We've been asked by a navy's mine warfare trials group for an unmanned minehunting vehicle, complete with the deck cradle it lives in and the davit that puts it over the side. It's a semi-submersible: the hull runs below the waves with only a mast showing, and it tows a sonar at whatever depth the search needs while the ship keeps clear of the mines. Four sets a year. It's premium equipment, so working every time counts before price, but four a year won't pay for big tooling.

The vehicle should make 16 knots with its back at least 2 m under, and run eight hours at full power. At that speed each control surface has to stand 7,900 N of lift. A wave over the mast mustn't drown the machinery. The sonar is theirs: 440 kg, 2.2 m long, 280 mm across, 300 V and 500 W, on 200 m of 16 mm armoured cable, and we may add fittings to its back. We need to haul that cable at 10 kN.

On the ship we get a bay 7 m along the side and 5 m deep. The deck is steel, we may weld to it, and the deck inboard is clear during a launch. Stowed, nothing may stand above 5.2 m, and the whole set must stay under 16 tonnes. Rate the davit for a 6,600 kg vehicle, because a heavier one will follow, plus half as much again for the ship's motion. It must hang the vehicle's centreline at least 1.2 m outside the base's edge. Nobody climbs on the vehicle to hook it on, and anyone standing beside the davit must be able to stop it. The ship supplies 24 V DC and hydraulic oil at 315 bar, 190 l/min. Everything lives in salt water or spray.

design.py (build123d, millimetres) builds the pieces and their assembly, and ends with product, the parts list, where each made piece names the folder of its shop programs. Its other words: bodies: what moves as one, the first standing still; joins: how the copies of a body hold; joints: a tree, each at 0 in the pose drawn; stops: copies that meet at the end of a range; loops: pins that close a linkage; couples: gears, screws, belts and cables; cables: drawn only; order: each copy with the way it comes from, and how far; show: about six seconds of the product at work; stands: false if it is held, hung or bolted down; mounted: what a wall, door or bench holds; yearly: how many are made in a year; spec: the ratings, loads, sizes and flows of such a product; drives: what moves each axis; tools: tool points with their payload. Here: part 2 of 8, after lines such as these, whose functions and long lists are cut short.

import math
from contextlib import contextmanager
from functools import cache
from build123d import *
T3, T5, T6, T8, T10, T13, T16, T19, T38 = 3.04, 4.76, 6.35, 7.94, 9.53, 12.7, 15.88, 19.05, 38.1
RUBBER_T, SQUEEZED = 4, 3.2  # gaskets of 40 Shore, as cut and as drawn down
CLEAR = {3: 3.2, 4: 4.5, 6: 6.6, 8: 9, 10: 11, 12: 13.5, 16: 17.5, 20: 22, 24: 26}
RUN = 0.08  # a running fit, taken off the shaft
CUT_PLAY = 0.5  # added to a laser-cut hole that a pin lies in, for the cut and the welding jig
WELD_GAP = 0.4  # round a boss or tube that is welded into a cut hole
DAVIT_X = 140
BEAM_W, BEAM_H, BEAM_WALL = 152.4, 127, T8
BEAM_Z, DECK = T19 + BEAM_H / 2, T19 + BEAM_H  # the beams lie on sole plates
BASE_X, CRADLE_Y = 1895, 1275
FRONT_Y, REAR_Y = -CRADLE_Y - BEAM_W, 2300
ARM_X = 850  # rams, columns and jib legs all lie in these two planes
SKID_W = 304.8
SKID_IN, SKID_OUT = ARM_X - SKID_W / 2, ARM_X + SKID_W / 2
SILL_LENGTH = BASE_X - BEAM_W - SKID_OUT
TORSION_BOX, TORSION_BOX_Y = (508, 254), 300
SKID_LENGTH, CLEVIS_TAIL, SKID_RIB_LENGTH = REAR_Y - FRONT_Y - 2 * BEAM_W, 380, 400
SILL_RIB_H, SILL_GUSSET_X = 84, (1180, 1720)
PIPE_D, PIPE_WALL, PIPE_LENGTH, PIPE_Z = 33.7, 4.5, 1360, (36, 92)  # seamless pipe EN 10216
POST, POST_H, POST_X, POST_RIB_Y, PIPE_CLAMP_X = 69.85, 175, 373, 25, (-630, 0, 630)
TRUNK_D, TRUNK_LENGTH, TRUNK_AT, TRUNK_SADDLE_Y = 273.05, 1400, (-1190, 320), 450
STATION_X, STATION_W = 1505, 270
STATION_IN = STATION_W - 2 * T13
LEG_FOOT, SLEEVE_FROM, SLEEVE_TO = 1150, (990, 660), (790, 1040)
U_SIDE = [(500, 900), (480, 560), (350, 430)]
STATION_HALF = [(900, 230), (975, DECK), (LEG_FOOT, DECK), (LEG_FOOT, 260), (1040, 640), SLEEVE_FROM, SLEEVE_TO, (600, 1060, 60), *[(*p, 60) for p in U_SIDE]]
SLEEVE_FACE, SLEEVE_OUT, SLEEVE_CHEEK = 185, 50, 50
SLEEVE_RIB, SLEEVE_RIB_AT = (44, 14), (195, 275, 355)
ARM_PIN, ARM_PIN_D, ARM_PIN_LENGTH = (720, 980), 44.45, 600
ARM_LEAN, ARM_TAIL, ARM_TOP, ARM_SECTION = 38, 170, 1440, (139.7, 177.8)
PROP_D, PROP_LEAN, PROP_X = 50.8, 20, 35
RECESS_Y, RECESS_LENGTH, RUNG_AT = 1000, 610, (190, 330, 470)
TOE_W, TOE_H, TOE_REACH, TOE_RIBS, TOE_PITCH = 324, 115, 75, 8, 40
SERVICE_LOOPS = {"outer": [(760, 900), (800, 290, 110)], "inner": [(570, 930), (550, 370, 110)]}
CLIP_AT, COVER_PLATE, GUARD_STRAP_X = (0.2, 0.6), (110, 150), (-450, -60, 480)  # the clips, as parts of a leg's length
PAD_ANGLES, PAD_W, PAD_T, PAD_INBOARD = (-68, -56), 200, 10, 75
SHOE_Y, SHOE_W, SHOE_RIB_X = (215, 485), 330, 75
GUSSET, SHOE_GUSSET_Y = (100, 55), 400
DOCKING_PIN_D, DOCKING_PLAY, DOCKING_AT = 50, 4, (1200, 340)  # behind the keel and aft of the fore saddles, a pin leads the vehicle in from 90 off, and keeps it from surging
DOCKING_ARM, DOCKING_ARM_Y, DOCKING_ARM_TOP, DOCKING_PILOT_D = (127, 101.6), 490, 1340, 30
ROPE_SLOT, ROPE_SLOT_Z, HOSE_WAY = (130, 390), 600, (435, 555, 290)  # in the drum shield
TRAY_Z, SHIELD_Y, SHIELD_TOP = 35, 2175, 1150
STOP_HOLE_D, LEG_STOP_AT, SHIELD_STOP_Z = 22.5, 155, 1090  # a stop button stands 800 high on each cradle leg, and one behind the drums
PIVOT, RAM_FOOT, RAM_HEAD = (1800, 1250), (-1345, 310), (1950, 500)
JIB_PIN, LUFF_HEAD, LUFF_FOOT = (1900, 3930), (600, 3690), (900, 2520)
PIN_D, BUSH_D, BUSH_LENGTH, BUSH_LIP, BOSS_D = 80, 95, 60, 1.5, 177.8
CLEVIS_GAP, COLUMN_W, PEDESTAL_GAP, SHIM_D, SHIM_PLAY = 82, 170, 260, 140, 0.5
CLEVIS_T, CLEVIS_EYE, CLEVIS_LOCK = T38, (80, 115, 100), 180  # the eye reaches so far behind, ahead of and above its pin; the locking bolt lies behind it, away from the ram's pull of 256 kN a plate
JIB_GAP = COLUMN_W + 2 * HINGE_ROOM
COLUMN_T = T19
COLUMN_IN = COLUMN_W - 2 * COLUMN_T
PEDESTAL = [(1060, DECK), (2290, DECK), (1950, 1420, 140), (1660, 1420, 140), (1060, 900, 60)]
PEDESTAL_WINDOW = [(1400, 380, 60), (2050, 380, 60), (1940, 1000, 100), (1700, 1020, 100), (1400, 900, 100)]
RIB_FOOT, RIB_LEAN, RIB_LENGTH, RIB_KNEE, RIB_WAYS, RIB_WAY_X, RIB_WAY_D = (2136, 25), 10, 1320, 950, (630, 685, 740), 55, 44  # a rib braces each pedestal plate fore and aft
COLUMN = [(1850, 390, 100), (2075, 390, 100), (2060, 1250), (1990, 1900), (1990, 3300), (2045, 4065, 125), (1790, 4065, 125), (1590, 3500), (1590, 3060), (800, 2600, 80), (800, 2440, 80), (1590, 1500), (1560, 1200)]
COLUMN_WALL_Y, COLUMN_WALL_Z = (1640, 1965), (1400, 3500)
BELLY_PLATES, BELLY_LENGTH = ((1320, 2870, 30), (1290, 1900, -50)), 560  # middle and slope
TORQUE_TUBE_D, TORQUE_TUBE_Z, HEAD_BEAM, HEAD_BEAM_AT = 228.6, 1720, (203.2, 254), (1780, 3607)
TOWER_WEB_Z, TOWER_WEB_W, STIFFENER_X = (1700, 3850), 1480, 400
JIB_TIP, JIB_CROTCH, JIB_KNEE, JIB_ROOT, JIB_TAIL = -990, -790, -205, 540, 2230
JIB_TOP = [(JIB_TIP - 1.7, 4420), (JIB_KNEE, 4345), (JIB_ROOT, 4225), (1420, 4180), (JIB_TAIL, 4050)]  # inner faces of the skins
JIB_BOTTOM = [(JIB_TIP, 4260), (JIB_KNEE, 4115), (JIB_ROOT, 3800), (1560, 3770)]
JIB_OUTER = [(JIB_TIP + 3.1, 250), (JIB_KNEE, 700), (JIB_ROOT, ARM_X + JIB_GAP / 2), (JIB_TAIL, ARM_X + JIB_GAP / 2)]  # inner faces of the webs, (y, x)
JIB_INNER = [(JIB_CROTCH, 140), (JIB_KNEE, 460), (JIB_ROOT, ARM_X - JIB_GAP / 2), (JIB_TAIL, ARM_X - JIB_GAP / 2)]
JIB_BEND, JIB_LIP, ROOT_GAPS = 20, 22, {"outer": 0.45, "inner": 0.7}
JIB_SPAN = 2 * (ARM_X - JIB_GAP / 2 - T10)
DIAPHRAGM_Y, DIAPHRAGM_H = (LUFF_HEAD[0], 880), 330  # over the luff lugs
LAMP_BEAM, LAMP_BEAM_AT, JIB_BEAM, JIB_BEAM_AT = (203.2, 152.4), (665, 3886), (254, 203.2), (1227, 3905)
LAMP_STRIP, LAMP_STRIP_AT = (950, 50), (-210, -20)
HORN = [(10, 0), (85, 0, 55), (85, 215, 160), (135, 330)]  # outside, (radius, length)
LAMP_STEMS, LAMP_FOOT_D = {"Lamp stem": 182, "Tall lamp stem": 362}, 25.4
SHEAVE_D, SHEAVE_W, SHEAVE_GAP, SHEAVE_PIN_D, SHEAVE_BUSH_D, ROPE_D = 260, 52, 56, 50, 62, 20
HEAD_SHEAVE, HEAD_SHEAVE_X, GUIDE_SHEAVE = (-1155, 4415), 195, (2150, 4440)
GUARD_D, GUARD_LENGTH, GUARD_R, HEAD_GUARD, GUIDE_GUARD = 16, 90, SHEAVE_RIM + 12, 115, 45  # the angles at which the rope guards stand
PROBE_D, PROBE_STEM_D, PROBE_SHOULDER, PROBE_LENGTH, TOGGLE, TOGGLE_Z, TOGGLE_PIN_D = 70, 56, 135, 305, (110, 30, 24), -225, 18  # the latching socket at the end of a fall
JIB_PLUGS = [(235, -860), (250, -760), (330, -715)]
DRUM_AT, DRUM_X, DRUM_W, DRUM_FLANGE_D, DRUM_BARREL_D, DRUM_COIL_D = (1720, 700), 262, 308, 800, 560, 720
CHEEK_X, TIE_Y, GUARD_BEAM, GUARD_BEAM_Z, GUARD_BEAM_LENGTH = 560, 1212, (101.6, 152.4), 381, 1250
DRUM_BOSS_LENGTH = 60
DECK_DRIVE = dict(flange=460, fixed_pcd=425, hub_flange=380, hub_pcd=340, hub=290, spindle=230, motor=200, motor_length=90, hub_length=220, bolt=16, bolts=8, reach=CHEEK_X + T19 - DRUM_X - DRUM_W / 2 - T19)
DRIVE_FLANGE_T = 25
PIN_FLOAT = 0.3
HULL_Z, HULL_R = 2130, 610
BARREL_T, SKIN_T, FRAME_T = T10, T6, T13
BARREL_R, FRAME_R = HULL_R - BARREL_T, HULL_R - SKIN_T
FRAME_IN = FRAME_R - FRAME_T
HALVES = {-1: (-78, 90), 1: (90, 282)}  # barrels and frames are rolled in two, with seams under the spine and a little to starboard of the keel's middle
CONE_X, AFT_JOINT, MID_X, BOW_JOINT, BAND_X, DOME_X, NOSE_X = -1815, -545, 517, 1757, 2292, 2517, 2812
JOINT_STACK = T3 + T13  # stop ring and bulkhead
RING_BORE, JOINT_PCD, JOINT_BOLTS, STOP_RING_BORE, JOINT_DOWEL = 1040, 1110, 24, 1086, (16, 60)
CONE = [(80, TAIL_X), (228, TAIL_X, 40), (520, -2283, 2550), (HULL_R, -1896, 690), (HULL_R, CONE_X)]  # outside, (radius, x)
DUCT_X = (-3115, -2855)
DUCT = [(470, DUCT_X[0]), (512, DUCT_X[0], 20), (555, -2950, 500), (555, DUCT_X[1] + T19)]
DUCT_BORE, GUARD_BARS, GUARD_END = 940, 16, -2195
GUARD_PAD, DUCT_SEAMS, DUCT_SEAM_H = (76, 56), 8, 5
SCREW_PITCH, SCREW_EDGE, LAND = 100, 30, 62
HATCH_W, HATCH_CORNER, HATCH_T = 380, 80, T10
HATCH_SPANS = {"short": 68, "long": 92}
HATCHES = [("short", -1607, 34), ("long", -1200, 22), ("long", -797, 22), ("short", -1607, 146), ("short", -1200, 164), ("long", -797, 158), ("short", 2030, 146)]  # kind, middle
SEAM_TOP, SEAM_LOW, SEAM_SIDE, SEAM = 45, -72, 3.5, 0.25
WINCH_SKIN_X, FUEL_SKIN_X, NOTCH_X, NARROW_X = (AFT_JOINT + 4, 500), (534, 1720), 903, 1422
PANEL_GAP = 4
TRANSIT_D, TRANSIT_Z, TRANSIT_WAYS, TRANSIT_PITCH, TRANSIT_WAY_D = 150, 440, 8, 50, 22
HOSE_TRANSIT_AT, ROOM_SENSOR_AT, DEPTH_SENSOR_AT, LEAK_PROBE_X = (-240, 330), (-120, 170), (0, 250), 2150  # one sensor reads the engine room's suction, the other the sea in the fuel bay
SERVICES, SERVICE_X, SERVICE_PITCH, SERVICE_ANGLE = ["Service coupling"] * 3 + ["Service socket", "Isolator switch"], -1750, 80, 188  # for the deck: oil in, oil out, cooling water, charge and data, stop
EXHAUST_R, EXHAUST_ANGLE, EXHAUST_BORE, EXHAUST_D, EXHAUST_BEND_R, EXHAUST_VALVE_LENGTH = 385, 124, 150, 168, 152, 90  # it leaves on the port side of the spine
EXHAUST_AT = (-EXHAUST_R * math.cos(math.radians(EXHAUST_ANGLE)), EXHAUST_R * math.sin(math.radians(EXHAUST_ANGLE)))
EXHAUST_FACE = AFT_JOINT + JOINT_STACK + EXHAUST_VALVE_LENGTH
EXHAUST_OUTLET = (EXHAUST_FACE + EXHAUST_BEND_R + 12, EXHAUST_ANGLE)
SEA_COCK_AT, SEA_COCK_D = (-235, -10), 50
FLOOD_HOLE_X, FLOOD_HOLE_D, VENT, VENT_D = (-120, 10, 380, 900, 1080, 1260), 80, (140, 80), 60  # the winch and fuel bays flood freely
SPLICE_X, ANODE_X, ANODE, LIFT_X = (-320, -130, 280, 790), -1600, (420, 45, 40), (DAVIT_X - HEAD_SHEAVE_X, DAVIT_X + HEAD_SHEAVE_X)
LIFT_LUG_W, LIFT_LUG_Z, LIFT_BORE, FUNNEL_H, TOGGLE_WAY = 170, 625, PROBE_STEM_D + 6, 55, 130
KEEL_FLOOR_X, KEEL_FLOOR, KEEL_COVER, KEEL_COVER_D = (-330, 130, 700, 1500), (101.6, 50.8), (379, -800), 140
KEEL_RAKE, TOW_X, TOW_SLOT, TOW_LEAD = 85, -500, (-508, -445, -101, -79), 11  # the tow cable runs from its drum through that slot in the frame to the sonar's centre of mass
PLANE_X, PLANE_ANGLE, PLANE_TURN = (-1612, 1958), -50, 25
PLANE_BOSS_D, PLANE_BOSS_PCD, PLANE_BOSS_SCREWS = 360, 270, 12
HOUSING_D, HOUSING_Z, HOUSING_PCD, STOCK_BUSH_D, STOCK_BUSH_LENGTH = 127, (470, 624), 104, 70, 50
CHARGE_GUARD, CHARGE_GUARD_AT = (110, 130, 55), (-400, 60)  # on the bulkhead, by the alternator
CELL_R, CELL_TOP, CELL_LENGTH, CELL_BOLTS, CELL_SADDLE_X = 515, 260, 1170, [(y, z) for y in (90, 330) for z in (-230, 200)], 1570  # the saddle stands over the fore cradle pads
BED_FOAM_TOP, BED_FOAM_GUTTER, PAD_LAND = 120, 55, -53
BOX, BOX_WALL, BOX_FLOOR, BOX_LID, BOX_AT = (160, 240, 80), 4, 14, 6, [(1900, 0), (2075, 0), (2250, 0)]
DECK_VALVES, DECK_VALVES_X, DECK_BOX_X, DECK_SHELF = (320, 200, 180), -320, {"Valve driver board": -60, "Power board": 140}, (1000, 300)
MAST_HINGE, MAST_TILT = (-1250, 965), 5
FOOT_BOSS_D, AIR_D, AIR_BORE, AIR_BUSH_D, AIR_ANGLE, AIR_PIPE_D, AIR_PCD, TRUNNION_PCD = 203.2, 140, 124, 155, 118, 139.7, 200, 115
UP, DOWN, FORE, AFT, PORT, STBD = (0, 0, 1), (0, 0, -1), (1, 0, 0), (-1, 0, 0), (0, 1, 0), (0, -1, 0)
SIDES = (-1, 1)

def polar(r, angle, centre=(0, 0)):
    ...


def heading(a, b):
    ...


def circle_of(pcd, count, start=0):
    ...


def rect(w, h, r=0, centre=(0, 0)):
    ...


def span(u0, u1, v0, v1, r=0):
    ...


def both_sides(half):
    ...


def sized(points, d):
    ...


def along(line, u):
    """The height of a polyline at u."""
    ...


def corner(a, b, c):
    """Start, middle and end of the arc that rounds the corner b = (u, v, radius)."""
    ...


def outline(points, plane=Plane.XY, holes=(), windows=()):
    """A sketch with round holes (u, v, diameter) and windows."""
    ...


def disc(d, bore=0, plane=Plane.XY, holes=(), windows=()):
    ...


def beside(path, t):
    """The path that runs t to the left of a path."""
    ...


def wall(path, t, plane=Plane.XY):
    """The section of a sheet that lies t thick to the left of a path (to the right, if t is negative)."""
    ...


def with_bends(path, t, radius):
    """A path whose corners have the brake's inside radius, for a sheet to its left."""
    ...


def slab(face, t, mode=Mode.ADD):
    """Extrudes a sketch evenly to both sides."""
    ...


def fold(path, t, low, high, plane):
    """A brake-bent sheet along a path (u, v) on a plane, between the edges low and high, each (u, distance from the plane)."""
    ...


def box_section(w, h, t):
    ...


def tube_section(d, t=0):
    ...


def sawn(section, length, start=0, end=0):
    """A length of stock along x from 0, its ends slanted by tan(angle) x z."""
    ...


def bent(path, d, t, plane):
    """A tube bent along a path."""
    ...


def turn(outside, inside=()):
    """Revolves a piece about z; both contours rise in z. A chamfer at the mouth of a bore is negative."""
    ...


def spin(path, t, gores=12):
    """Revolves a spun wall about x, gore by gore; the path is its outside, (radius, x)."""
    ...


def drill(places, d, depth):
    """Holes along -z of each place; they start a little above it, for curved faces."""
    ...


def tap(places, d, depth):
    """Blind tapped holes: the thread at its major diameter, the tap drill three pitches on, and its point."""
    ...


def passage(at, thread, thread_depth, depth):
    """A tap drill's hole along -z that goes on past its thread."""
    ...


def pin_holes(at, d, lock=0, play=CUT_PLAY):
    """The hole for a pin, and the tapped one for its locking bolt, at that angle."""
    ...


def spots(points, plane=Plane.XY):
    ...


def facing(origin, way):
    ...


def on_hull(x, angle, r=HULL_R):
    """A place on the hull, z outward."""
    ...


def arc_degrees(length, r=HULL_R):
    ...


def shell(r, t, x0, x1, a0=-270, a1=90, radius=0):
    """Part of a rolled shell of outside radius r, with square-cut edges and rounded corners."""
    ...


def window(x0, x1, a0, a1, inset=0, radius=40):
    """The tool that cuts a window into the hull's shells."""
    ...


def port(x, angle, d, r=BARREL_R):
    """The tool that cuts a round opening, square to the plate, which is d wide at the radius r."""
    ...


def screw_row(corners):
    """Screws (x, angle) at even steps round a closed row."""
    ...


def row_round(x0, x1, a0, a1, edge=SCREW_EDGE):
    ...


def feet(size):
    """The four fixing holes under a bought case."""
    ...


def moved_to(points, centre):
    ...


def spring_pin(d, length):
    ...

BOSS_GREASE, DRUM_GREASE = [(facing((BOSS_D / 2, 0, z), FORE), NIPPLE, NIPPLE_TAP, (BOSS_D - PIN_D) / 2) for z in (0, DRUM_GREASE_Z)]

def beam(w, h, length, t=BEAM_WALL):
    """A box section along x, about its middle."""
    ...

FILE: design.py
@cache
def make_sill():
    return beam(SKID_W, BEAM_H, SILL_LENGTH)


def make_skid_tie():
    return beam(BEAM_W, BEAM_H, 2 * SKID_IN)


def make_torsion_box():
    return beam(*TORSION_BOX, 2 * SKID_IN)


def tray(width, y0, y1):
    with BuildPart() as p:
        extrude(outline(span(-width / 2, width / 2, y0, y1), holes=[(0, y0 + 60, 40)]), T5)  # with a drain
    return p.part


@cache
def make_side_tray():
    return tray(SILL_LENGTH, SKID_W - CRADLE_Y, CRADLE_Y - SKID_W)


def make_drip_tray():
    return tray(2 * SKID_IN, FRONT_Y + BEAM_W, TORSION_BOX_Y - TORSION_BOX[0] / 2)


@cache
def make_beam_cap():
    with BuildPart() as p:
        extrude(outline(rect(BEAM_W - 6, BEAM_H - 6, 13), Plane.YZ, [(0, -40, 8)]), T6)  # with a vent
    return p.part


@cache
def make_sill_rib():
    with BuildPart() as p:
        slab(outline([(0, -SILL_RIB_H / 2), (22, -SILL_RIB_H / 2), (22, SILL_RIB_H / 2, 10), (0, SILL_RIB_H / 2)], Plane.YZ), T13)
    return p.part


@cache
def make_sill_gusset():
    with BuildPart() as p:
        slab(outline([(0, -BEAM_Z), (75, -BEAM_Z), (75, -50), (25, BEAM_H / 2), (0, BEAM_H / 2)], Plane.YZ), T19)
    return p.part


CLEVIS_HOLES = [*pin_holes((0, 0), PIN_D, CLEVIS_LOCK, 0), (200, -150, 12)]  # the last holds it for boring


@cache
def make_ram_clevis():  # each pair is bored in line after welding
    rise, (behind, ahead, above) = RAM_FOOT[1] - DECK, CLEVIS_EYE
    with BuildPart() as p:
        rim = [(-behind, -rise), (CLEVIS_TAIL, -rise), (CLEVIS_TAIL, 20 - rise), (ahead, -105, 40), (ahead, above, 100), (-behind, above, 75)]
        slab(outline(rim, Plane.YZ, CLEVIS_HOLES), CLEVIS_T)
    return p.part


@cache
def make_pedestal_plate():
    with BuildPart() as p:
        slab(outline(PEDESTAL, Plane.YZ, pin_holes(PIVOT, PIN_D), [PEDESTAL_WINDOW]), T19)
    return p.part


PEDESTAL_FACE = PEDESTAL_GAP / 2 + T19
RIB_DEPTH = ARM_X - PEDESTAL_FACE - CHEEK_X - T19  # the inner ribs reach the hoist cheeks


@cache
def make_pedestal_rib():
    with BuildPart() as p:
        step, skid = SKID_W / 2 - PEDESTAL_FACE, (DECK - RIB_FOOT[1]) / math.cos(math.radians(RIB_LEAN)) + 3
        rim = [(step, 0), (RIB_DEPTH, 0, 10), (RIB_DEPTH, RIB_KNEE, 60), (25, RIB_LENGTH, 10), (0, RIB_LENGTH), (0, skid), (step, skid)]
        slab(outline(rim, Plane.XZ, windows=[rect(RIB_WAY_D, RIB_WAYS[-1] - RIB_WAYS[0] + RIB_WAY_D, 20, (RIB_WAY_X, RIB_WAYS[1]))]), T19)
    return p.part


@cache
def make_pedestal_front():  # ties the two plates under the ram
    with BuildPart() as p:
        slab(outline(span(-PEDESTAL_GAP / 2, PEDESTAL_GAP / 2, 0, 200), Plane.XZ), T13)
    return p.part


@cache
def make_pipe_post():
    with BuildPart() as p:
        sawn(box_section(POST, POST, T5), POST_H)
        drill([Pos(z, 0, POST / 2) for z in PIPE_Z], 34, POST)
    return p.part


@cache
def make_pipe_clamp():
    with BuildPart() as p:
        slab(outline([(-34, 0), (34, 0), (34, 126, 20), (-34, 126, 20)], Plane.YZ, [(0, z, 34) for z in PIPE_Z]), T16)
    return p.part


@cache
def make_oil_pipe():
    with BuildPart() as p:
        slab(tube_section(PIPE_D, PIPE_WALL), PIPE_LENGTH)
    return p.part


def make_hose_trunk():
    with BuildPart() as p:
        slab(tube_section(TRUNK_D, T6), TRUNK_LENGTH)
    return p.part


@cache
def make_trunk_saddle():
    x, z = TRUNK_AT
    with BuildPart() as p:
        slab(outline([(-SKID_OUT, 40), (-SKID_OUT, 230), (x - 70, 230), (x - 70, 150)], Plane.XZ), T13)
        slab(disc(TRUNK_D + 0.2, plane=Plane.XZ).moved(Pos(x, 0, z)), T19, Mode.SUBTRACT)
    return p.part


# ================================================================ cradle; a leg is drawn on the +y side
@cache
def make_station_plate():
    with BuildPart() as p:
        slab(outline(both_sides(STATION_HALF), Plane.YZ, [(side * ARM_PIN[0], ARM_PIN[1], ARM_PIN_D + WELD_GAP) for side in SIDES]), T13)
    return p.part


@cache
def make_station_liner():
    path = [(y + 15, z - 15) for y, z in U_SIDE]
    with BuildPart() as p:
        slab(wall(with_bends(both_sides(path), T6, 12), T6, Plane.YZ), STATION_IN)
    return p.part


@cache
def make_leg_back():
    with BuildPart() as p:
        extrude(outline(span(-STATION_IN / 2, STATION_IN / 2, 0, RECESS_LENGTH), Plane.XZ), T10)
    return p.part


@cache
def make_leg_rung():
    with BuildPart() as p:
        slab(outline(span(-STATION_IN / 2, -PROP_X, 0, 90)), T13)
    return p.part


SLEEVE_LENGTH = math.dist(SLEEVE_FROM, SLEEVE_TO)
SLEEVE_FACET = [(STATION_W / 2, 8), (SLEEVE_FACE / 2, SLEEVE_OUT)]
SLEEVE_SLANT = heading(*SLEEVE_FACET) - 90
FACET_MIDDLE = polar(T5, SLEEVE_SLANT, [(a + b) / 2 for a, b in zip(*SLEEVE_FACET)])


def on_facet(side, z):
    return Pos(side * FACET_MIDDLE[0], FACET_MIDDLE[1], z) * Rot(0, 0, 180 + side * (SLEEVE_SLANT - 90)) * Rot(90, 0, 0)


LEG_STOP = on_facet(1, LEG_STOP_AT)


@cache
def make_leg_sleeve():
    half = [(STATION_W / 2, -SLEEVE_CHEEK), *SLEEVE_FACET]
    with BuildPart() as p:
        extrude(wall(with_bends(both_sides(half), -T5, 8), -T5), SLEEVE_LENGTH)
        drill([LEG_STOP], STOP_HOLE_D, T5 + 1)
    return p.part


def make_sleeve_rib():
    with BuildPart() as p:
        extrude(outline(rect(*SLEEVE_RIB, 3)), T8)
    return p.part


ARM_LENGTH = ARM_TAIL + (ARM_TOP - ARM_PIN[1]) / math.cos(math.radians(ARM_LEAN))
ARM_HEEL = polar(-ARM_TAIL, 90 + ARM_LEAN, ARM_PIN)
PROP_LENGTH = (ARM_HEEL[1] - T13 * math.cos(math.radians(ARM_LEAN)) - DECK) / math.cos(math.radians(PROP_LEAN))


@cache
def make_cradle_arm():
    with BuildPart() as p:
        sawn(box_section(*ARM_SECTION, T10), ARM_LENGTH, end=-ARM_LEAN)
        drill([facing((ARM_TAIL, ARM_SECTION[0] / 2, 0), PORT)], 45, ARM_SECTION[0])
    return p.part


@cache
def make_arm_heel():
    with BuildPart() as p:
        extrude(outline(rect(ARM_SECTION[0] - 8, ARM_SECTION[1] - 8, 15), Plane.YZ), -T13)
    return p.part


@cache
def make_arm_prop():
    with BuildPart() as p:
        sawn(tube_section(PROP_D), PROP_LENGTH, -PROP_LEAN, ARM_LEAN - PROP_LEAN)
    return p.part


@cache
def make_arm_pin():
    with BuildPart() as p:
        slab(tube_section(ARM_PIN_D), ARM_PIN_LENGTH)
    return p.part


PIN_COLLAR = [(30, 0, 2), (30, 14), (38, 22), (38, 50, 4)], [(ARM_PIN_D / 2 + 0.2, 0), (ARM_PIN_D / 2 + 0.2, 50)]


@cache
def make_lashing_collar():
    with BuildPart() as p:
        turn(*PIN_COLLAR)
    return p.part


@cache
def make_toe_plate():
    with BuildPart() as p:
        extrude(outline(span(-TOE_W / 2, TOE_W / 2, 0, TOE_H), Plane.XZ), -T13)
    return p.part


@cache
def make_toe_rib():
    with BuildPart() as p:
        slab(outline([(0, 0), (TOE_REACH, 0), (TOE_REACH, 60, 60), (25, TOE_H - 10), (0, TOE_H - 10)], Plane.YZ), T19)
    return p.part


@cache
def make_toe_cap():
    with BuildPart() as p:
        extrude(outline(span(-TOE_W / 2 - 8, TOE_W / 2 + 8, 0, 45, 6)), T13)
    return p.part


def service_loop(name):
    with BuildPart() as p:
        bent(both_sides(SERVICE_LOOPS[name]), PIPE_D, PIPE_WALL, Plane.YZ)
    return p.part


@cache
def make_outer_service_pipe():
    return service_loop("outer")


@cache
def make_inner_service_pipe():
    return service_loop("inner")


@cache
def make_pipe_clip():
    with BuildPart() as p:
        r = PIPE_D / 2 + 0.1
        slab(outline(both_sides([(r, PIPE_D, r), (r, 0), (r + 12, 0), (r + 12, PIPE_D + 12, r + 11)]), Plane.XZ), T13)
    return p.part


@cache
def make_cover_plate():
    with BuildPart() as p:
        extrude(outline(rect(*COVER_PLATE, 10)), T8)
    return p.part


@cache
def make_shoe():
    with BuildPart() as p:
        extrude(outline(span(-SHOE_W / 2, SHOE_W / 2, *SHOE_Y, 60)), T19)
    return p.part


def make_gusset():  # under the shoes, and beside the head cheeks
    reach, drop = GUSSET
    with BuildPart() as p:
        slab(outline([(0, 0), (reach, 0), (reach, -10), (30, -25, 60), (10, -drop), (0, -drop)], Plane.XZ), T13)
    return p.part


DOCKING_PIN = [(DOCKING_PILOT_D / 2 - 0.2, -9, 1), (DOCKING_PILOT_D / 2 - 0.2, 0), (40, 0), (40, 20), (DOCKING_PIN_D / 2, 90), (DOCKING_PIN_D / 2, 210), (9, 250, 1)]
DOCKING_ARM_ROOT = (DAVIT_X + STATION_X - ARM_SECTION[0] / 2, DOCKING_ARM_Y)
DOCKING_REACH, DOCKING_SKEW = math.dist(DOCKING_ARM_ROOT, DOCKING_AT), heading(DOCKING_AT, DOCKING_ARM_ROOT)


@cache
def make_docking_pin():
    with BuildPart() as p:
        turn(DOCKING_PIN)
    return p.part


def make_docking_arm():  # y is up
    with BuildPart() as p:
        sawn(box_section(*DOCKING_ARM, T10), DOCKING_REACH + 60, -DOCKING_SKEW)
        drill([facing((DOCKING_REACH, DOCKING_ARM[0] / 2, 0), PORT)], DOCKING_PILOT_D, T10)
    return p.part


SADDLE_R = HULL_R + PAD_T + T10


@cache
def make_shoe_rib():  # z from the hull's axis
    foot = ARM_TOP + T19 - HULL_Z
    with BuildPart() as p:
        slab(outline([(SHOE_Y[0] + 25, foot), (SHOE_Y[1] - 45, foot), polar(SADDLE_R, PAD_ANGLES[1] - 1), polar(HULL_R, PAD_ANGLES[1] - 1), (SHOE_Y[0] + 25, -HULL_R + 60)], Plane.YZ), T19)
        slab(disc(2 * SADDLE_R, plane=Plane.YZ), 2 * T19, Mode.SUBTRACT)
    return p.part


SHOE_FACE = (SHOE_Y[1] - 45, ARM_TOP + T19), polar(SADDLE_R, PAD_ANGLES[1] - 1, (0, HULL_Z))


@cache
def make_shoe_face():
    top = math.dist(*SHOE_FACE) - 12
    with BuildPart() as p:
        extrude(outline([(-SHOE_RIB_X - 25, 0), (SHOE_RIB_X + 25, 0), (SHOE_W / 2, top, 25), (-SHOE_W / 2, top, 25)], Plane.XZ, [(0, top / 2, 40)]), -T13)
    return p.part


PAD_HALF = (PAD_ANGLES[1] - PAD_ANGLES[0]) / 2


@cache
def make_saddle():
    with BuildPart() as p:
        add(shell(SADDLE_R, T10, -PAD_W / 2, PAD_W / 2, 90 - PAD_HALF, 90 + PAD_HALF))
    return p.part


@cache
def make_saddle_pad():
    with BuildPart() as p:
        add(shell(HULL_R + PAD_T, PAD_T, -PAD_W / 2, PAD_W / 2, 90 - PAD_HALF, 90 + PAD_HALF))
    return p.part


# ================================================================ tower
COLUMN_X = ARM_X - COLUMN_W / 2  # inner face of a column


@cache
def make_column_plate():
    holes = sized([PIVOT, JIB_PIN], BOSS_D + WELD_GAP) + pin_holes(RAM_HEAD, PIN_D) + pin_holes(LUFF_FOOT, PIN_D)
    with BuildPart() as p:
        slab(outline(COLUMN, Plane.YZ, holes), COLUMN_T)
    return p.part


@cache
def make_column_wall():
    with BuildPart() as p:
        slab(outline(span(-COLUMN_IN / 2, COLUMN_IN / 2, *COLUMN_WALL_Z), Plane.XZ), T13)
    return p.part


@cache
def make_belly_plate():
    with BuildPart() as p:
        slab(outline(rect(COLUMN_IN, BELLY_LENGTH)), T13)
    return p.part


def make_torque_tube():
    with BuildPart() as p:
        slab(tube_section(TORQUE_TUBE_D, T13), 2 * COLUMN_X)
    return p.part


def make_head_beam():
    return beam(*HEAD_BEAM, 2 * COLUMN_X, T10)


TOWER_WEB_Y = HEAD_BEAM_AT[0] - HEAD_BEAM[0] / 2


def make_tower_web():
    with BuildPart() as p:
        extrude(outline(span(-TOWER_WEB_W / 2, TOWER_WEB_W / 2, *TOWER_WEB_Z, 30), Plane.XZ), T6)
    return p.part


@cache
def make_web_stiffener():
    low, high = TORQUE_TUBE_Z + TORQUE_TUBE_D / 2 + 20, TOWER_WEB_Z[1] - 200
    with BuildPart() as p:
        slab(outline([(0, low), (0, high), (-170, high), (-60, low + 900), (-60, low)], Plane.YZ), T19)
    return p.part


@cache
def make_guide_cheek():  # it holds the sheave over its drum's middle, high enough for the rope to run straight over the lamps
    with BuildPart() as p:
        back, top, (y, z) = HEAD_BEAM_AT[0] + HEAD_BEAM[0] / 2, HEAD_BEAM_AT[1] + HEAD_BEAM[1] / 2, GUIDE_SHEAVE
        rim = [(back, top), (back, HEAD_BEAM_AT[1] - 100), (back + 40, HEAD_BEAM_AT[1] - 100, 20), (y + 90, z - 60, 80), (y + 165, z + 160, 40), (y - 60, z + 80, 70), (back - 130, top)]
        slab(outline(rim, Plane.YZ, [*pin_holes(GUIDE_SHEAVE, SHEAVE_PIN_D), (*polar(GUARD_R, GUIDE_GUARD, GUIDE_SHEAVE), GUARD_D)]), T16)
    return p.part


# ================================================================ jib
JIB_SIDE, JIB_PLAN = Plane.YZ, Plane((0, 0, 0), x_dir=PORT, z_dir=DOWN)  # (y, z) seen from +x; (y, x) seen from below


def jib_skin(path, t):
    inner = [(path[0][0], 0), (JIB_CROTCH + 15, 0), (JIB_CROTCH + 16, JIB_INNER[0][1] - JIB_LIP + 9), *[(y, x - JIB_LIP) for y, x in JIB_INNER[1:]]]
    with BuildPart() as p:
        fold(path, t, inner, [(y, x + JIB_LIP) for y, x in [(path[0][0], JIB_OUTER[0][1]), *JIB_OUTER[1:]]], JIB_SIDE)
        mirror(about=Plane.YZ)
    return p.part


def make_jib_top():
    return jib_skin(JIB_TOP, T10)


JIB_PLUG_PLACES = [Pos(side * x, y, along(JIB_BOTTOM, y)) * Rot(heading(*JIB_BOTTOM[:2]) + 180, 0, 0) * Pos(0, 0, T10) for side in SIDES for x, y in JIB_PLUGS]


def make_jib_bottom():
    with BuildPart() as p:
        add(jib_skin(JIB_BOTTOM, -T10))
        drill(JIB_PLUG_PLACES, 20, T10)
    return p.part


def jib_web(path, t, side):
    """It stands between the skins, a root gap from each; where it runs aslant the gap is wider."""
    gap = lambda y: 2.6 if y <= JIB_ROOT else 0.1
    top = [(y, ROOT_GAPS["outer" if t > 0 else "inner"] - z) for y, z in JIB_TOP]
    bottom = [(y, -z - gap(y)) for y, z in JIB_BOTTOM] + [(JIB_PIN[0] + 150, -JIB_BOTTOM[-1][1]), (JIB_TAIL, -JIB_PIN[1])]
    with BuildPart() as p:
        fold(path, t, top, bottom, JIB_PLAN)
        slab(disc(PIN_D + CUT_PLAY, plane=Plane.YZ).moved(Pos(ARM_X, *JIB_PIN)), 2 * JIB_GAP, Mode.SUBTRACT)
        if side < 0:
            mirror(about=Plane.YZ, mode=Mode.REPLACE)
    return p.part


def make_fore_outer_web():
    return jib_web(JIB_OUTER, T10, 1)


def make_aft_outer_web():
    return jib_web(JIB_OUTER, T10, -1)


def make_fore_inner_web():
    return jib_web(JIB_INNER, -T10, 1)


def make_aft_inner_web():
    return jib_web(JIB_INNER, -T10, -1)


NOSE_PLATE_Y = JIB_TIP - 1.75


def make_jib_nose():
    half = JIB_OUTER[0][1] + JIB_LIP
    with BuildPart() as p:
        extrude(outline(span(-half, half, JIB_BOTTOM[0][1] - 12, JIB_TOP[0][1] + 12, 8), Plane.XZ), T19)
    return p.part


def make_jib_crotch():
    half = JIB_INNER[0][1]
    with BuildPart() as p:
        extrude(outline(span(-half, half, along(JIB_BOTTOM, JIB_CROTCH - T10) + 0.4, along(JIB_TOP, JIB_CROTCH) - 0.3), Plane.XZ), T10)
    return p.part


@cache
def make_jib_pin_ring():
    with BuildPart() as p:
        slab(disc(190, 0, Plane.YZ, pin_holes((0, 0), PIN_D)), T16)
    return p.part

@cache
def make_luff_lug():
    under, (y, z) = [p[:2] for p in beside(JIB_BOTTOM, -T10)], LUFF_HEAD
    with BuildPart() as p:
        slab(outline([(y - 45, along(under, y - 45)), (y - 85, z, 70), (y - 55, z - 80, 70), (y + 50, z - 80, 70), (y + 330, along(under, y + 330))], Plane.YZ, pin_holes(LUFF_HEAD, PIN_D)), T19)
    return p.part


@cache
def make_jib_diaphragm():  # takes the lugs' load across to the webs
    with BuildPart() as p:
        slab(outline([(-JIB_GAP / 2, 0), (JIB_GAP / 2, 0), (JIB_GAP / 2, DIAPHRAGM_H), (0, DIAPHRAGM_H - 60, 100), (-JIB_GAP / 2, DIAPHRAGM_H)], Plane.XZ), T13)
    return p.part


def make_lamp_beam():
    with BuildPart() as p:
        slab(box_section(*LAMP_BEAM, T8), JIB_SPAN)
        drill(spots(moved_to(LAMP_BOX_SCREWS, LAMP_BOX_AT), Plane.XZ.offset(LAMP_BEAM[0] / 2)), 8, T8)
    return p.part


def make_lamp_beam_strip():
    with BuildPart() as p:
        extrude(outline(rect(*LAMP_STRIP, 5)), T8)
    return p.part


def make_jib_beam():
    return beam(*JIB_BEAM, JIB_SPAN, T8)


@cache
def make_head_cheek():
    with BuildPart() as p:
        (y, z), back = HEAD_SHEAVE, NOSE_PLATE_Y - T19
        rim = [(back, z - 170), (back, z + 70, 60), (y + 40, z + 140, 70), (y - 88, z + 168, 30), (y - 110, z - 60, 80), (y - 20, z - 170, 50)]
        slab(outline(rim, Plane.YZ, [*pin_holes(HEAD_SHEAVE, SHEAVE_PIN_D), (*polar(GUARD_R, HEAD_GUARD, HEAD_SHEAVE), GUARD_D)]), T16)
    return p.part


@cache
def make_rope_guard():
    return spring_pin(GUARD_D, GUARD_LENGTH)


@cache
def make_lamp_horn():
    with BuildPart() as p:
        spin(HORN, T3)
    return p.part


def lamp_stem(name):
    r = HORN[1][0]
    with BuildPart() as p:
        slab(outline([(-35, -LAMP_STEMS[name]), (35, -LAMP_STEMS[name]), (35, -r - 22), (r + 14, -r / 2, 60), (r + 14, r + 14, r + 13), (-r - 14, r + 14, r + 13), (-r - 14, -r / 2, 60), (-35, -r - 22)], Plane.YZ, [(0, 0, 2 * r + WELD_GAP)]), T10)
    return p.part


@cache
def make_lamp_stem():
    return lamp_stem("Lamp stem")


@cache
def make_tall_lamp_stem():
    return lamp_stem("Tall lamp stem")


@cache
def make_lamp_foot():  # a stem is welded to it at its lamp's dip
    with BuildPart() as p:
        slab(tube_section(LAMP_FOOT_D), 80)
    return p.part


@cache
def make_floodlight():
    with BuildPart() as p:
        revolve(outline([(0, -22), (8, -22), (8, 0), (26, 0), (26, 40), (55, 70), (55, 235), (35, 255), (0, 255)], Plane.XZ), Axis.Z)
    return p.part


LAMP_BOX_AT, LAMP_BOX_SCREWS = (380, -30), [(-85, 10), (85, 10)]


def make_lamp_junction_box():
    with BuildPart() as p:
        extrude(outline(rect(200, 50, 6, (0, 10)), holes=sized(LAMP_BOX_SCREWS, CLEAR[8])), 6)
        extrude(outline(rect(140, 130, 14, (0, -25))), 70)
    return p.part


@cache
def make_fall_socket():  # z = 0 at its top; its weight draws the light rope off the drum, and its nose finds the vehicle's funnel
    with BuildPart() as p:
        turn([(6, -PROBE_LENGTH), (PROBE_STEM_D / 2, 30 - PROBE_LENGTH), (PROBE_STEM_D / 2, -PROBE_SHOULDER), (PROBE_D / 2, 7 - PROBE_SHOULDER), (PROBE_D / 2, -60), (15, 0)])
        slab(outline(rect(PROBE_D, TOGGLE[0] + 4, 0, (0, TOGGLE_Z)), Plane.XZ), TOGGLE[2] + 0.4, Mode.SUBTRACT)
        slab(disc(TOGGLE_PIN_D, plane=Plane.XZ).moved(Pos(0, 0, TOGGLE_Z)), TOGGLE[2] + 2)
    return p.part


@cache
def make_fall_toggle():  # it turns across under the lifting lug, and cannot turn back under load
    with BuildPart() as p:
        slab(outline(rect(TOGGLE[1], TOGGLE[0], TOGGLE[1] / 2, (0, TOGGLE_Z)), Plane.XZ, [(0, TOGGLE_Z, TOGGLE_PIN_D + 0.1)]), TOGGLE[2])
    return p.part


# ================================================================ winches; a drum lies along z, about its middle
def drive_case(c):
    """z = 0 on the outer face of the cheek, rising toward the drum."""
    core = c["reach"] + c["hub_length"] - 30
    with BuildPart() as p:
        turn([(c["motor"] / 2, -DRIVE_FLANGE_T - c["motor_length"], 10), (c["motor"] / 2, -DRIVE_FLANGE_T), (c["flange"] / 2, -DRIVE_FLANGE_T, 2), (c["flange"] / 2, 0), (c["hub_flange"] / 2 + 1.8, 0),
              (c["hub_flange"] / 2 + 1.8, 12, 1), (c["spindle"] / 2, 12), (c["spindle"] / 2, core)])
        drill(spots(circle_of(c["fixed_pcd"], c["bolts"])), CLEAR[c["bolt"]], DRIVE_FLANGE_T)
    return p.part


def drive_hub(c):
    face, r = c["reach"], c["spindle"] / 2 + 0.05
    with BuildPart() as p:
        turn([(c["hub_flange"] / 2, face - DRIVE_FLANGE_T, 2), (c["hub_flange"] / 2, face), (c["hub"] / 2, face), (c["hub"] / 2, face + c["hub_length"], 8)])
        extrude(disc(2 * r), face + c["hub_length"] - 29.9, mode=Mode.SUBTRACT)
        drill(spots(circle_of(c["hub_pcd"], c["bolts"]), Plane.XY.offset(face)), CLEAR[c["bolt"]], DRIVE_FLANGE_T)
    return p.part


@cache
def make_hoist_drive_case():
    return drive_case(DECK_DRIVE)


@cache
def make_hoist_drive_hub():
    return drive_hub(DECK_DRIVE)


def drum_barrel(d, t, width):
    with BuildPart() as p:
        add(shell(d / 2, t, -width / 2, width / 2).moved(Rot(0, 90, 0)))
    return p.part


def coil(barrel, d, width, rope):
    """The rope on a drum, with the turns of its outer layer."""
    turns = int(width / rope)
    step = (width - 1) / turns
    ridges = [q for k in range(turns) for q in ((d / 2 - rope / 3, step * (k - turns / 2)), (d / 2 + rope / 6, step * (k + 0.5 - turns / 2), rope / 2.2))]
    with BuildPart() as p:
        revolve(outline([(barrel / 2, -step * turns / 2), *ridges, (d / 2 - rope / 3, step * turns / 2), (barrel / 2, step * turns / 2)], Plane.XZ), Axis.Z)
    return p.part


@cache
def make_hoist_barrel():
    return drum_barrel(DRUM_BARREL_D, T16, DRUM_W)


LIGHTENING = sized(circle_of(DRUM_FLANGE_D - 130, 16), 24)


@cache
def make_hoist_drive_flange():
    with BuildPart() as p:
        extrude(disc(DRUM_FLANGE_D, DECK_DRIVE["hub"] + 0.4, holes=sized(circle_of(DECK_DRIVE["hub_pcd"], DECK_DRIVE["bolts"]), 16) + LIGHTENING), T19)
    return p.part


@cache
def make_hoist_idle_flange():
    with BuildPart() as p:
        extrude(disc(DRUM_FLANGE_D, BOSS_D + WELD_GAP, holes=LIGHTENING), T19)
    return p.part


DRUM_BOSS = [(BOSS_D / 2, -DRUM_BOSS_LENGTH, 2), (BOSS_D / 2, 0, 2)], [(BUSH_D / 2, -DRUM_BOSS_LENGTH, -1), (BUSH_D / 2, 0, -1)]
DRUM_BOSS_X = 50  # its outer face, from the middle
AXLE_COLLAR, AXLE_COLLAR_D = DRUM_BOSS_X - BUSH_LIP - PIN_FLOAT, 130
DRUM_AXLE = [((PIN_D - RUN) / 2, -DRUM_BOSS_X - BUSH_LENGTH, 1), ((PIN_D - RUN) / 2, -AXLE_COLLAR), (AXLE_COLLAR_D / 2, -AXLE_COLLAR, 2), (AXLE_COLLAR_D / 2, AXLE_COLLAR, 2), ((PIN_D - RUN) / 2, AXLE_COLLAR), ((PIN_D - RUN) / 2, DRUM_BOSS_X + BUSH_LENGTH, 1)]


@cache
def make_drum_boss():
    with BuildPart() as p:
        turn(*DRUM_BOSS)
        passage(*DRUM_GREASE)
    return p.part


def make_drum_axle():  # it lies in the stand, and each drum turns on one end
    with BuildPart() as p:
        turn(DRUM_AXLE)
    return p.part


@cache
def make_hoist_rope():
    return coil(DRUM_BARREL_D, DRUM_COIL_D, DRUM_W, ROPE_D)


@cache
def make_hoist_cheek():
    holes = [(*DRUM_AT, DECK_DRIVE["hub_flange"] + 4), *sized(moved_to(circle_of(DECK_DRIVE["fixed_pcd"], DECK_DRIVE["bolts"]), DRUM_AT), 16)]
    with BuildPart() as p:
        slab(outline([(TIE_Y, DECK), (SHIELD_Y, DECK), (SHIELD_Y, 600), (1920, 1120, 120), (1400, 1120, 40), (1400, 560, 60), (TIE_Y, 470)], Plane.YZ, holes), T19)
    return p.part


def make_axle_stand():  # carries the inner end of both drums
    y, z = DRUM_AT
    with BuildPart() as p:
        slab(outline([(TIE_Y, DECK), (SHIELD_Y, DECK), (SHIELD_Y, 300), (y + 90, z + 130, 80), (y - 90, z + 130, 80), (TIE_Y, 300)], Plane.YZ, [(y, z, AXLE_COLLAR_D + CUT_PLAY)]), T19)
    return p.part


def make_drum_guard():
    return beam(*GUARD_BEAM, GUARD_BEAM_LENGTH, T6)


@cache
def make_drum_shield():
    with BuildPart() as p:
        edge, (inner, outer, top) = CHEEK_X + 2 * T19, HOSE_WAY
        half = [(inner, DECK), (inner, top, 20), (outer, top, 20), (outer, DECK), (edge, DECK), (edge, SHIELD_TOP, 60), (ROPE_SLOT[1], SHIELD_TOP, 20), (ROPE_SLOT[1], ROPE_SLOT_Z, 40), (ROPE_SLOT[0], ROPE_SLOT_Z, 40), (ROPE_SLOT[0], SHIELD_TOP, 20)]
        extrude(outline(both_sides(half), Plane.XZ, [(0, SHIELD_STOP_Z, STOP_HOLE_D)]), -T5)
    return p.part


def make_deck_shelf():  # carries the davit's valves and control boxes
    holes = sized(moved_to(feet(DECK_VALVES), (DECK_VALVES_X, 0)) + [q for x in DECK_BOX_X.values() for q in moved_to(feet(BOX), (x, 0))], CLEAR[8])
    with BuildPart() as p:
        extrude(outline(span(-DECK_SHELF[0] / 2, DECK_SHELF[0] / 2, -DECK_SHELF[1] / 2 - 60, DECK_SHELF[1] / 2, 20), holes=holes), T10)
    return p.part


@cache
def make_stop_button():
    with BuildPart() as p:
        turn([(11, -50), (11, 0), (15, 0), (15, 14), (20, 18), (20, 30, 4)])
    return p.part


@cache
def make_stop_button_nut():
    with BuildPart() as p:
        extrude(outline(circle_of(32, 6), holes=[(0, 0, 22)]), -6)
    return p.part


# ================================================================ hull
ALONG = Plane((0, 0, 0), x_dir=UP, z_dir=PORT)  # (radius, x)
PLANE_ANGLES = (PLANE_ANGLE, 180 - PLANE_ANGLE)
BOSS_SCREWS = [(u, arc_degrees(v)) for u, v in circle_of(PLANE_BOSS_PCD, PLANE_BOSS_SCREWS, 15)]
GLAND_D, GLAND_PITCH = 20, 1.5
SPINE_GLANDS = [(-640, 97), (-700, 97)]  # the mast ram's two hoses
SERVICE_AT = [(SERVICE_X + k * SERVICE_PITCH, SERVICE_ANGLE) for k in range(len(SERVICES))]
MAST_CABLE_WAY = (-200, 97)


def hatch_screws(kind):
    """About the middle of a hatch that lies at the top of the hull."""
    u, v, cut = HATCH_W / 2 - SCREW_EDGE, HATCH_SPANS[kind] / 2 - arc_degrees(SCREW_EDGE), HATCH_CORNER - SCREW_EDGE
    da = arc_degrees(cut)
    return screw_row([(cut - u, -v), (u - cut, -v), (u, da - v), (u, v - da), (u - cut, v), (cut - u, v), (-u, v - da), (-u, da - v)])


def hatch_window(kind, x, angle, inset=LAND, radius=40):
    return window(x - HATCH_W / 2, x + HATCH_W / 2, angle - HATCH_SPANS[kind] / 2, angle + HATCH_SPANS[kind] / 2, inset, radius)


def plane_ports(x):
    """The openings and tapped holes for a pair of plane units."""
    for angle in PLANE_ANGLES:
        add(port(x, angle, HOUSING_D + 4), mode=Mode.SUBTRACT)
    drill([on_hull(x + u, angle + a) for angle in PLANE_ANGLES for u, a in BOSS_SCREWS], 8, BARREL_T + 2)


def hatch_ways(hatches):
    add([hatch_window(*hatch) for hatch in hatches], mode=Mode.SUBTRACT)
    drill([on_hull(x + u, angle + a) for kind, x, angle in hatches for u, a in hatch_screws(kind)], 8, BARREL_T + 2)


def engine_barrel(side):
    with BuildPart() as p:
        add(shell(HULL_R, BARREL_T, CONE_X, AFT_JOINT, *HALVES[side]))
        add(port(MAST_HINGE[0], AIR_ANGLE, AIR_PIPE_D + WELD_GAP), mode=Mode.SUBTRACT)
        plane_ports(PLANE_X[0])
        drill([on_hull(*at) for at in SPINE_GLANDS + SERVICE_AT], GLAND_D, BARREL_T + 2)
        hatch_ways([hatch for hatch in HATCHES if hatch[1] < AFT_JOINT])
    return p.part


def make_starboard_engine_barrel():
    return engine_barrel(-1)


def make_port_engine_barrel():
    return engine_barrel(1)


def hatch(kind, gasket=False):
    r, t = (HULL_R + RUBBER_T, RUBBER_T) if gasket else (HULL_R + SQUEEZED + HATCH_T, HATCH_T)
    with BuildPart() as p:
        add(shell(r, t, -HATCH_W, HATCH_W, 0, 180))
        add(hatch_window(kind, 0, 90, 0, HATCH_CORNER), mode=Mode.INTERSECT)
        if gasket:
            add(hatch_window(kind, 0, 90), mode=Mode.SUBTRACT)
        drill([on_hull(u, 90 + a, r) for u, a in hatch_screws(kind)], CLEAR[8], t + 2)
    return p.part


@cache
def make_short_hatch():
    return hatch("short")


@cache
def make_long_hatch():
    return hatch("long")


@cache
def make_short_hatch_gasket():
    return hatch("short", True)


@cache
def make_long_hatch_gasket():
    return hatch("long", True)


def make_tail_cone():
    with BuildPart() as p:
        spin(CONE, BARREL_T)
    return p.part


def clear_of(path, t):
    """Cuts a plate in the xz plane back to a spun hull piece."""
    slab(outline([(0, path[0][1]), *path[1:], (0, path[-1][1])], ALONG), 2 * t, Mode.SUBTRACT)


@cache
def make_guard_bar():
    root, top = DUCT_X[1] + T19, DUCT[-1][0] - 7
    with BuildPart() as p:
        slab(outline([(root, DUCT_BORE / 2 + 12), (GUARD_END, DUCT_BORE / 2 + 12), (GUARD_END, top + 4, 8), (GUARD_END - 40, top + 4), (GUARD_END - 55, top - 6), (root, top)], Plane.XZ), T19)
        clear_of(CONE, T19)
    return p.part


CONE_ARC_AT = polar(CONE[2][2], heading(*CONE[1:3]) + 90, corner(*CONE[1:4])[0])
GUARD_SLOPE = math.degrees(math.asin((CONE_ARC_AT[1] - GUARD_END) / CONE[2][2]))
GUARD_PAD_AT = Pos(GUARD_END, 0, polar(CONE[2][2], -GUARD_SLOPE, CONE_ARC_AT)[0]) * Rot(0, -GUARD_SLOPE, 0)


def make_guard_pad():  # it doubles the cone round a bar's end
    (length, w), slot = GUARD_PAD, (T19 + WELD_GAP) / 2
    with BuildPart() as p:
        extrude(outline([(-length / 2, slot), (3, slot), (3, -slot), (-length / 2, -slot), (-length / 2, -w / 2, 6), (length / 2, -w / 2, 6), (length / 2, w / 2, 6), (-length / 2, w / 2, 6)]), T8)
    return p.part


DUCT_RING_R = DUCT[-1][0] - T6 - 0.5


def duct_screws(x, r):
    return [on_hull(x, 360 * (k + 0.5) / (2 * GUARD_BARS), r) for k in range(2 * GUARD_BARS)]


def make_duct_ring():
    with BuildPart() as p:
        extrude(disc(2 * DUCT_RING_R, DUCT_BORE, Plane.YZ), T19)
        tap(duct_screws(T19 / 2, DUCT_RING_R), 8, 13)
    return p.part


def make_duct_liner():
    with BuildPart() as p:
        add(shell(DUCT_BORE / 2 + T6, T6, DUCT_X[0] + T6, DUCT_X[1]))
    return p.part


def make_duct_shell():
    with BuildPart() as p:
        spin(DUCT, T6)
        drill(duct_screws(DUCT_X[1] + T19 / 2, DUCT[-1][0]), CLEAR[8], T6 + 1)
    return p.part


def make_duct_seam():  # the shell is spun in one, and its seams are welded-on beads
    path = [polar(25, heading(*DUCT[1:3]), DUCT[1]), *DUCT[2:]]
    with BuildPart() as p:
        slab(wall(path, -DUCT_SEAM_H, ALONG), T3)
    return p.part


JOINT_HOLES = circle_of(JOINT_PCD, JOINT_BOLTS, 180 / JOINT_BOLTS)
JOINT_DOWELS = circle_of(JOINT_PCD, 2)
DOWEL_SEAT_D = JOINT_DOWEL[0] - 0.03  # reamed under size, for a press fit in aluminium
JOINT_WAYS = sized(JOINT_HOLES, CLEAR[12]) + sized(JOINT_DOWELS, JOINT_DOWEL[0] + 0.5)


def ring(r, t, holes=(), bore=RING_BORE):
    with BuildPart() as p:
        extrude(disc(2 * r, bore, Plane.YZ, holes), t)
    return p.part


@cache
def make_tapped_ring():
    return ring(BARREL_R - WELD_GAP / 2, T19, sized(JOINT_HOLES, 12) + sized(JOINT_DOWELS, DOWEL_SEAT_D))


@cache
def make_flange_ring():
    return ring(FRAME_IN - WELD_GAP / 2, T19, JOINT_WAYS)


@cache
def make_ring_frame():
    return ring(BARREL_R - WELD_GAP / 2, T19)


@cache
def make_joint_gasket():
    return ring(STOP_RING_BORE / 2 - 0.2, RUBBER_T)


@cache
def make_joint_stop_ring():  # the bolts draw the joint down on it, metal to metal, with the gasket inside it
    return ring(FRAME_R - 2, T3, JOINT_WAYS, STOP_RING_BORE)


@cache
def make_joint_dowel():
    return spring_pin(*JOINT_DOWEL)


TRANSIT_HOLE = (0, TRANSIT_Z, TRANSIT_D)
EXHAUST_SCREWS, SEA_COCK_SCREWS = circle_of(EXHAUST_D + 40, 4), circle_of(SEA_COCK_D + 40, 4, 45)
EXHAUST_FLANGE_D, ELBOW_SCREWS = EXHAUST_D + 68, circle_of(EXHAUST_D + 40, 4, 45)
ELBOW_TAPS = spots(ELBOW_SCREWS, Plane.XY.offset(EXHAUST_VALVE_LENGTH)), 10, 16


def make_engine_bulkhead():
    valves = [(*EXHAUST_AT, EXHAUST_D + 1), (*SEA_COCK_AT, SEA_COCK_D + 1), *sized(moved_to(EXHAUST_SCREWS, EXHAUST_AT) + moved_to(SEA_COCK_SCREWS, SEA_COCK_AT), 10)]
    return ring(FRAME_R, T13, [*JOINT_WAYS, TRANSIT_HOLE, (*HOSE_TRANSIT_AT, TRANSIT_D), (*ROOM_SENSOR_AT, GLAND_D), *valves, *sized(moved_to(feet(CHARGE_GUARD), CHARGE_GUARD_AT), CLEAR[8])], 0)


def make_mid_bulkhead():
    return ring(FRAME_R, T13, [TRANSIT_HOLE, (0, FRAME_IN - VENT_D / 2, VENT_D), *[(side * y, z, CLEAR[12]) for side in SIDES for y, z in CELL_BOLTS]], 0)


def make_bow_bulkhead():
    return ring(FRAME_R, T13, [*JOINT_WAYS, TRANSIT_HOLE, (*DEPTH_SENSOR_AT, GLAND_D)], 0)


TRANSIT_WAYS_AT = [(0, 0), *circle_of(2 * TRANSIT_PITCH, TRANSIT_WAYS)]


@cache
def make_cable_transit():
    with BuildPart() as p:
        slab(disc(TRANSIT_D, 0, Plane.YZ, sized(TRANSIT_WAYS_AT, TRANSIT_WAY_D)), 60)
    return p.part


@cache
def make_gland():
    with BuildPart() as p:
        turn([(GLAND_D / 2, -10), (GLAND_D / 2, 0), (13, 0), (13, 20, 3)], [(7, -10), (7, 20)])
    return p.part


def make_exhaust_valve():  # straight through, at full bore
    r, rim, face = EXHAUST_D / 2, EXHAUST_FLANGE_D / 2, EXHAUST_VALVE_LENGTH
    with BuildPart() as p:
        turn([(r - 4, -110, 1), (r - 4, -60), (r, -60), (r, 0), (rim, 0), (rim, 12), (r, 12), (r, face - 16), (rim, face - 16), (rim, face)], [(EXHAUST_BORE / 2, -110), (EXHAUST_BORE / 2, face)])
        drill(spots(EXHAUST_SCREWS, Plane.XY.offset(12)), CLEAR[10], 12)
        drill(*ELBOW_TAPS)
    return p.part


def make_exhaust_elbow():  # z = 0 on the valve's face
    bend = EXHAUST_OUTLET[0] - EXHAUST_FACE
    with BuildPart() as p:
        bent([(0, 0), (0, bend, EXHAUST_BEND_R), (math.sqrt(HULL_R ** 2 - EXHAUST_D ** 2 / 4) - EXHAUST_R, bend)], EXHAUST_D, (EXHAUST_D - EXHAUST_BORE) / 2, Plane.XZ.rotated((0, 0, 180 - EXHAUST_ANGLE)))
        extrude(disc(EXHAUST_FLANGE_D, EXHAUST_D - 4, holes=sized(ELBOW_SCREWS, CLEAR[10])), 10)
    return p.part


def make_charge_guard():
    with BuildPart() as p:
        case(CHARGE_GUARD, 8)
    return p.part


def make_sea_cock():  # the engine's cooling water
    r = SEA_COCK_D / 2
    with BuildPart() as p:
        turn([(r, -70), (r, 0), (r + 33, 0), (r + 33, 12), (r + 6, 12), (r + 6, 70, 4)], [(r - 4, -70), (r - 4, 70)])
        drill(spots(SEA_COCK_SCREWS, Plane.XY.offset(12)), CLEAR[10], 12)
    return p.part


# Skin panels of the starboard side: x and angles of their edges
WINCH_PANEL = (*WINCH_SKIN_X, SEAM_LOW, SEAM_TOP - SEAM)
FUEL_PANEL = (FUEL_SKIN_X[0], NARROW_X - PANEL_GAP, SEAM_LOW, SEAM_TOP - SEAM)
NOTCH_PANEL = (FUEL_SKIN_X[0], NOTCH_X - PANEL_GAP, SEAM_SIDE + SEAM, SEAM_TOP - SEAM)
UPPER_PANEL = (NARROW_X + PANEL_GAP, FUEL_SKIN_X[1], SEAM_SIDE + SEAM, SEAM_TOP - SEAM)
LOWER_PANEL = (NARROW_X + PANEL_GAP, FUEL_SKIN_X[1], SEAM_LOW, SEAM_SIDE - SEAM)


def fuel_panel_row():
    x0, x1, a0, a1 = FUEL_PANEL
    e, da = SCREW_EDGE, arc_degrees(SCREW_EDGE)
    return screw_row([(x0 + e, a0 + da), (x1 - e, a0 + da), (x1 - e, a1 - da), (NOTCH_X + e, a1 - da), (NOTCH_X + e, SEAM_SIDE - da), (x0 + e, SEAM_SIDE - da)])


def row_aft_of_pad(panel):
    """The lower narrow panel has no screws where the cradle's pad bears."""
    return [(x, a) for x, a in row_round(*panel) if not (abs(x - DAVIT_X - STATION_X + PAD_INBOARD) < PAD_W / 2 + 8 and PAD_ANGLES[0] - 0.7 < a < PAD_ANGLES[1] + 0.7)]


PANEL_ROWS = {WINCH_PANEL: row_round(*WINCH_PANEL), FUEL_PANEL: fuel_panel_row(), NOTCH_PANEL: row_round(*NOTCH_PANEL, SCREW_EDGE + 8), UPPER_PANEL: row_round(*UPPER_PANEL), LOWER_PANEL: row_aft_of_pad(LOWER_PANEL)}


def both_flanks(row):
    return row + [(x, 180 - a) for x, a in row]


def panel(edges, side=1):
    notch = lambda less: shell(HULL_R + 30, 70, FUEL_SKIN_X[0] - 200, NOTCH_X + less, SEAM_SIDE - arc_degrees(less), SEAM_TOP + 20, 70 + less)
    with BuildPart() as p:
        add(shell(HULL_R, SKIN_T, *edges))
        if edges == FUEL_PANEL:
            add(notch(PANEL_GAP), mode=Mode.SUBTRACT)
        if edges == NOTCH_PANEL:
            add(notch(-PANEL_GAP - 1), mode=Mode.INTERSECT)
        drill([on_hull(*at) for at in PANEL_ROWS[edges]], CLEAR[8], SKIN_T + 2)
        if side < 0:
            mirror(about=Plane.XZ, mode=Mode.REPLACE)
    return p.part


@cache
def make_winch_panel():
    return panel(WINCH_PANEL)


def make_starboard_fuel_panel():
    return panel(FUEL_PANEL)


def make_port_fuel_panel():
    return panel(FUEL_PANEL, -1)


def make_starboard_filler_panel():
    return panel(NOTCH_PANEL)


def make_port_filler_panel():
    return panel(NOTCH_PANEL, -1)


@cache
def make_upper_panel():
    return panel(UPPER_PANEL)


def make_starboard_lower_panel():
    return panel(LOWER_PANEL)


def make_port_lower_panel():
    return panel(LOWER_PANEL, -1)


def bay_frame(side, x0, x1, panels, openings):
    """The rolled frame under the skin: a window behind each panel, but none under the cradle's pads, and a tapped hole for each screw."""
    with BuildPart() as p:
        add(shell(FRAME_R, FRAME_T, x0, x1, *HALVES[side]))
        add([window(u0, u1, *angles, LAND) for u0, u1, a0, a1 in openings for angles in ((a0, a1), (180 - a1, 180 - a0))], mode=Mode.SUBTRACT)
        drill([on_hull(x, -90, FRAME_R) for x in KEEL_FLOOR_X if x0 < x < x1], CLEAR[20], FRAME_T + 2)
        drill([on_hull(*at, FRAME_R) for edges in panels for at in both_flanks(PANEL_ROWS[edges])], 8, FRAME_T + 2)
        add([port(x, -90, FLOOD_HOLE_D, FRAME_IN) for x in FLOOD_HOLE_X if x0 < x < x1], mode=Mode.SUBTRACT)
        if x0 < MAST_CABLE_WAY[0]:
            add([port(*EXHAUST_OUTLET, EXHAUST_D + 4, FRAME_IN), port(*VENT, VENT_D, FRAME_IN)], mode=Mode.SUBTRACT)
            add(window(*TOW_SLOT, radius=20), mode=Mode.SUBTRACT)
            add([window(x - TOGGLE_WAY / 2, x + TOGGLE_WAY / 2, 90 - arc_degrees(TOGGLE_WAY / 2), 90 + arc_degrees(TOGGLE_WAY / 2), radius=45) for x in LIFT_X], mode=Mode.SUBTRACT)
            drill([on_hull(*MAST_CABLE_WAY, FRAME_R)], 24, FRAME_T + 2)
    return p.part


WINCH_BAY = AFT_JOINT + JOINT_STACK, MID_X - T13 / 2, [WINCH_PANEL], [WINCH_PANEL]
FUEL_BAY = (MID_X + T13 / 2, BOW_JOINT - JOINT_STACK, [FUEL_PANEL, NOTCH_PANEL, UPPER_PANEL, LOWER_PANEL],
            [NOTCH_PANEL, UPPER_PANEL, (*LOWER_PANEL[:2], PAD_LAND, LOWER_PANEL[3]), (*FUEL_PANEL[:3], SEAM_SIDE), (NOTCH_X, FUEL_PANEL[1], SEAM_SIDE - 3, SEAM_TOP)])


def make_starboard_winch_bay_frame():
    return bay_frame(-1, *WINCH_BAY)


def make_port_winch_bay_frame():
    return bay_frame(1, *WINCH_BAY)
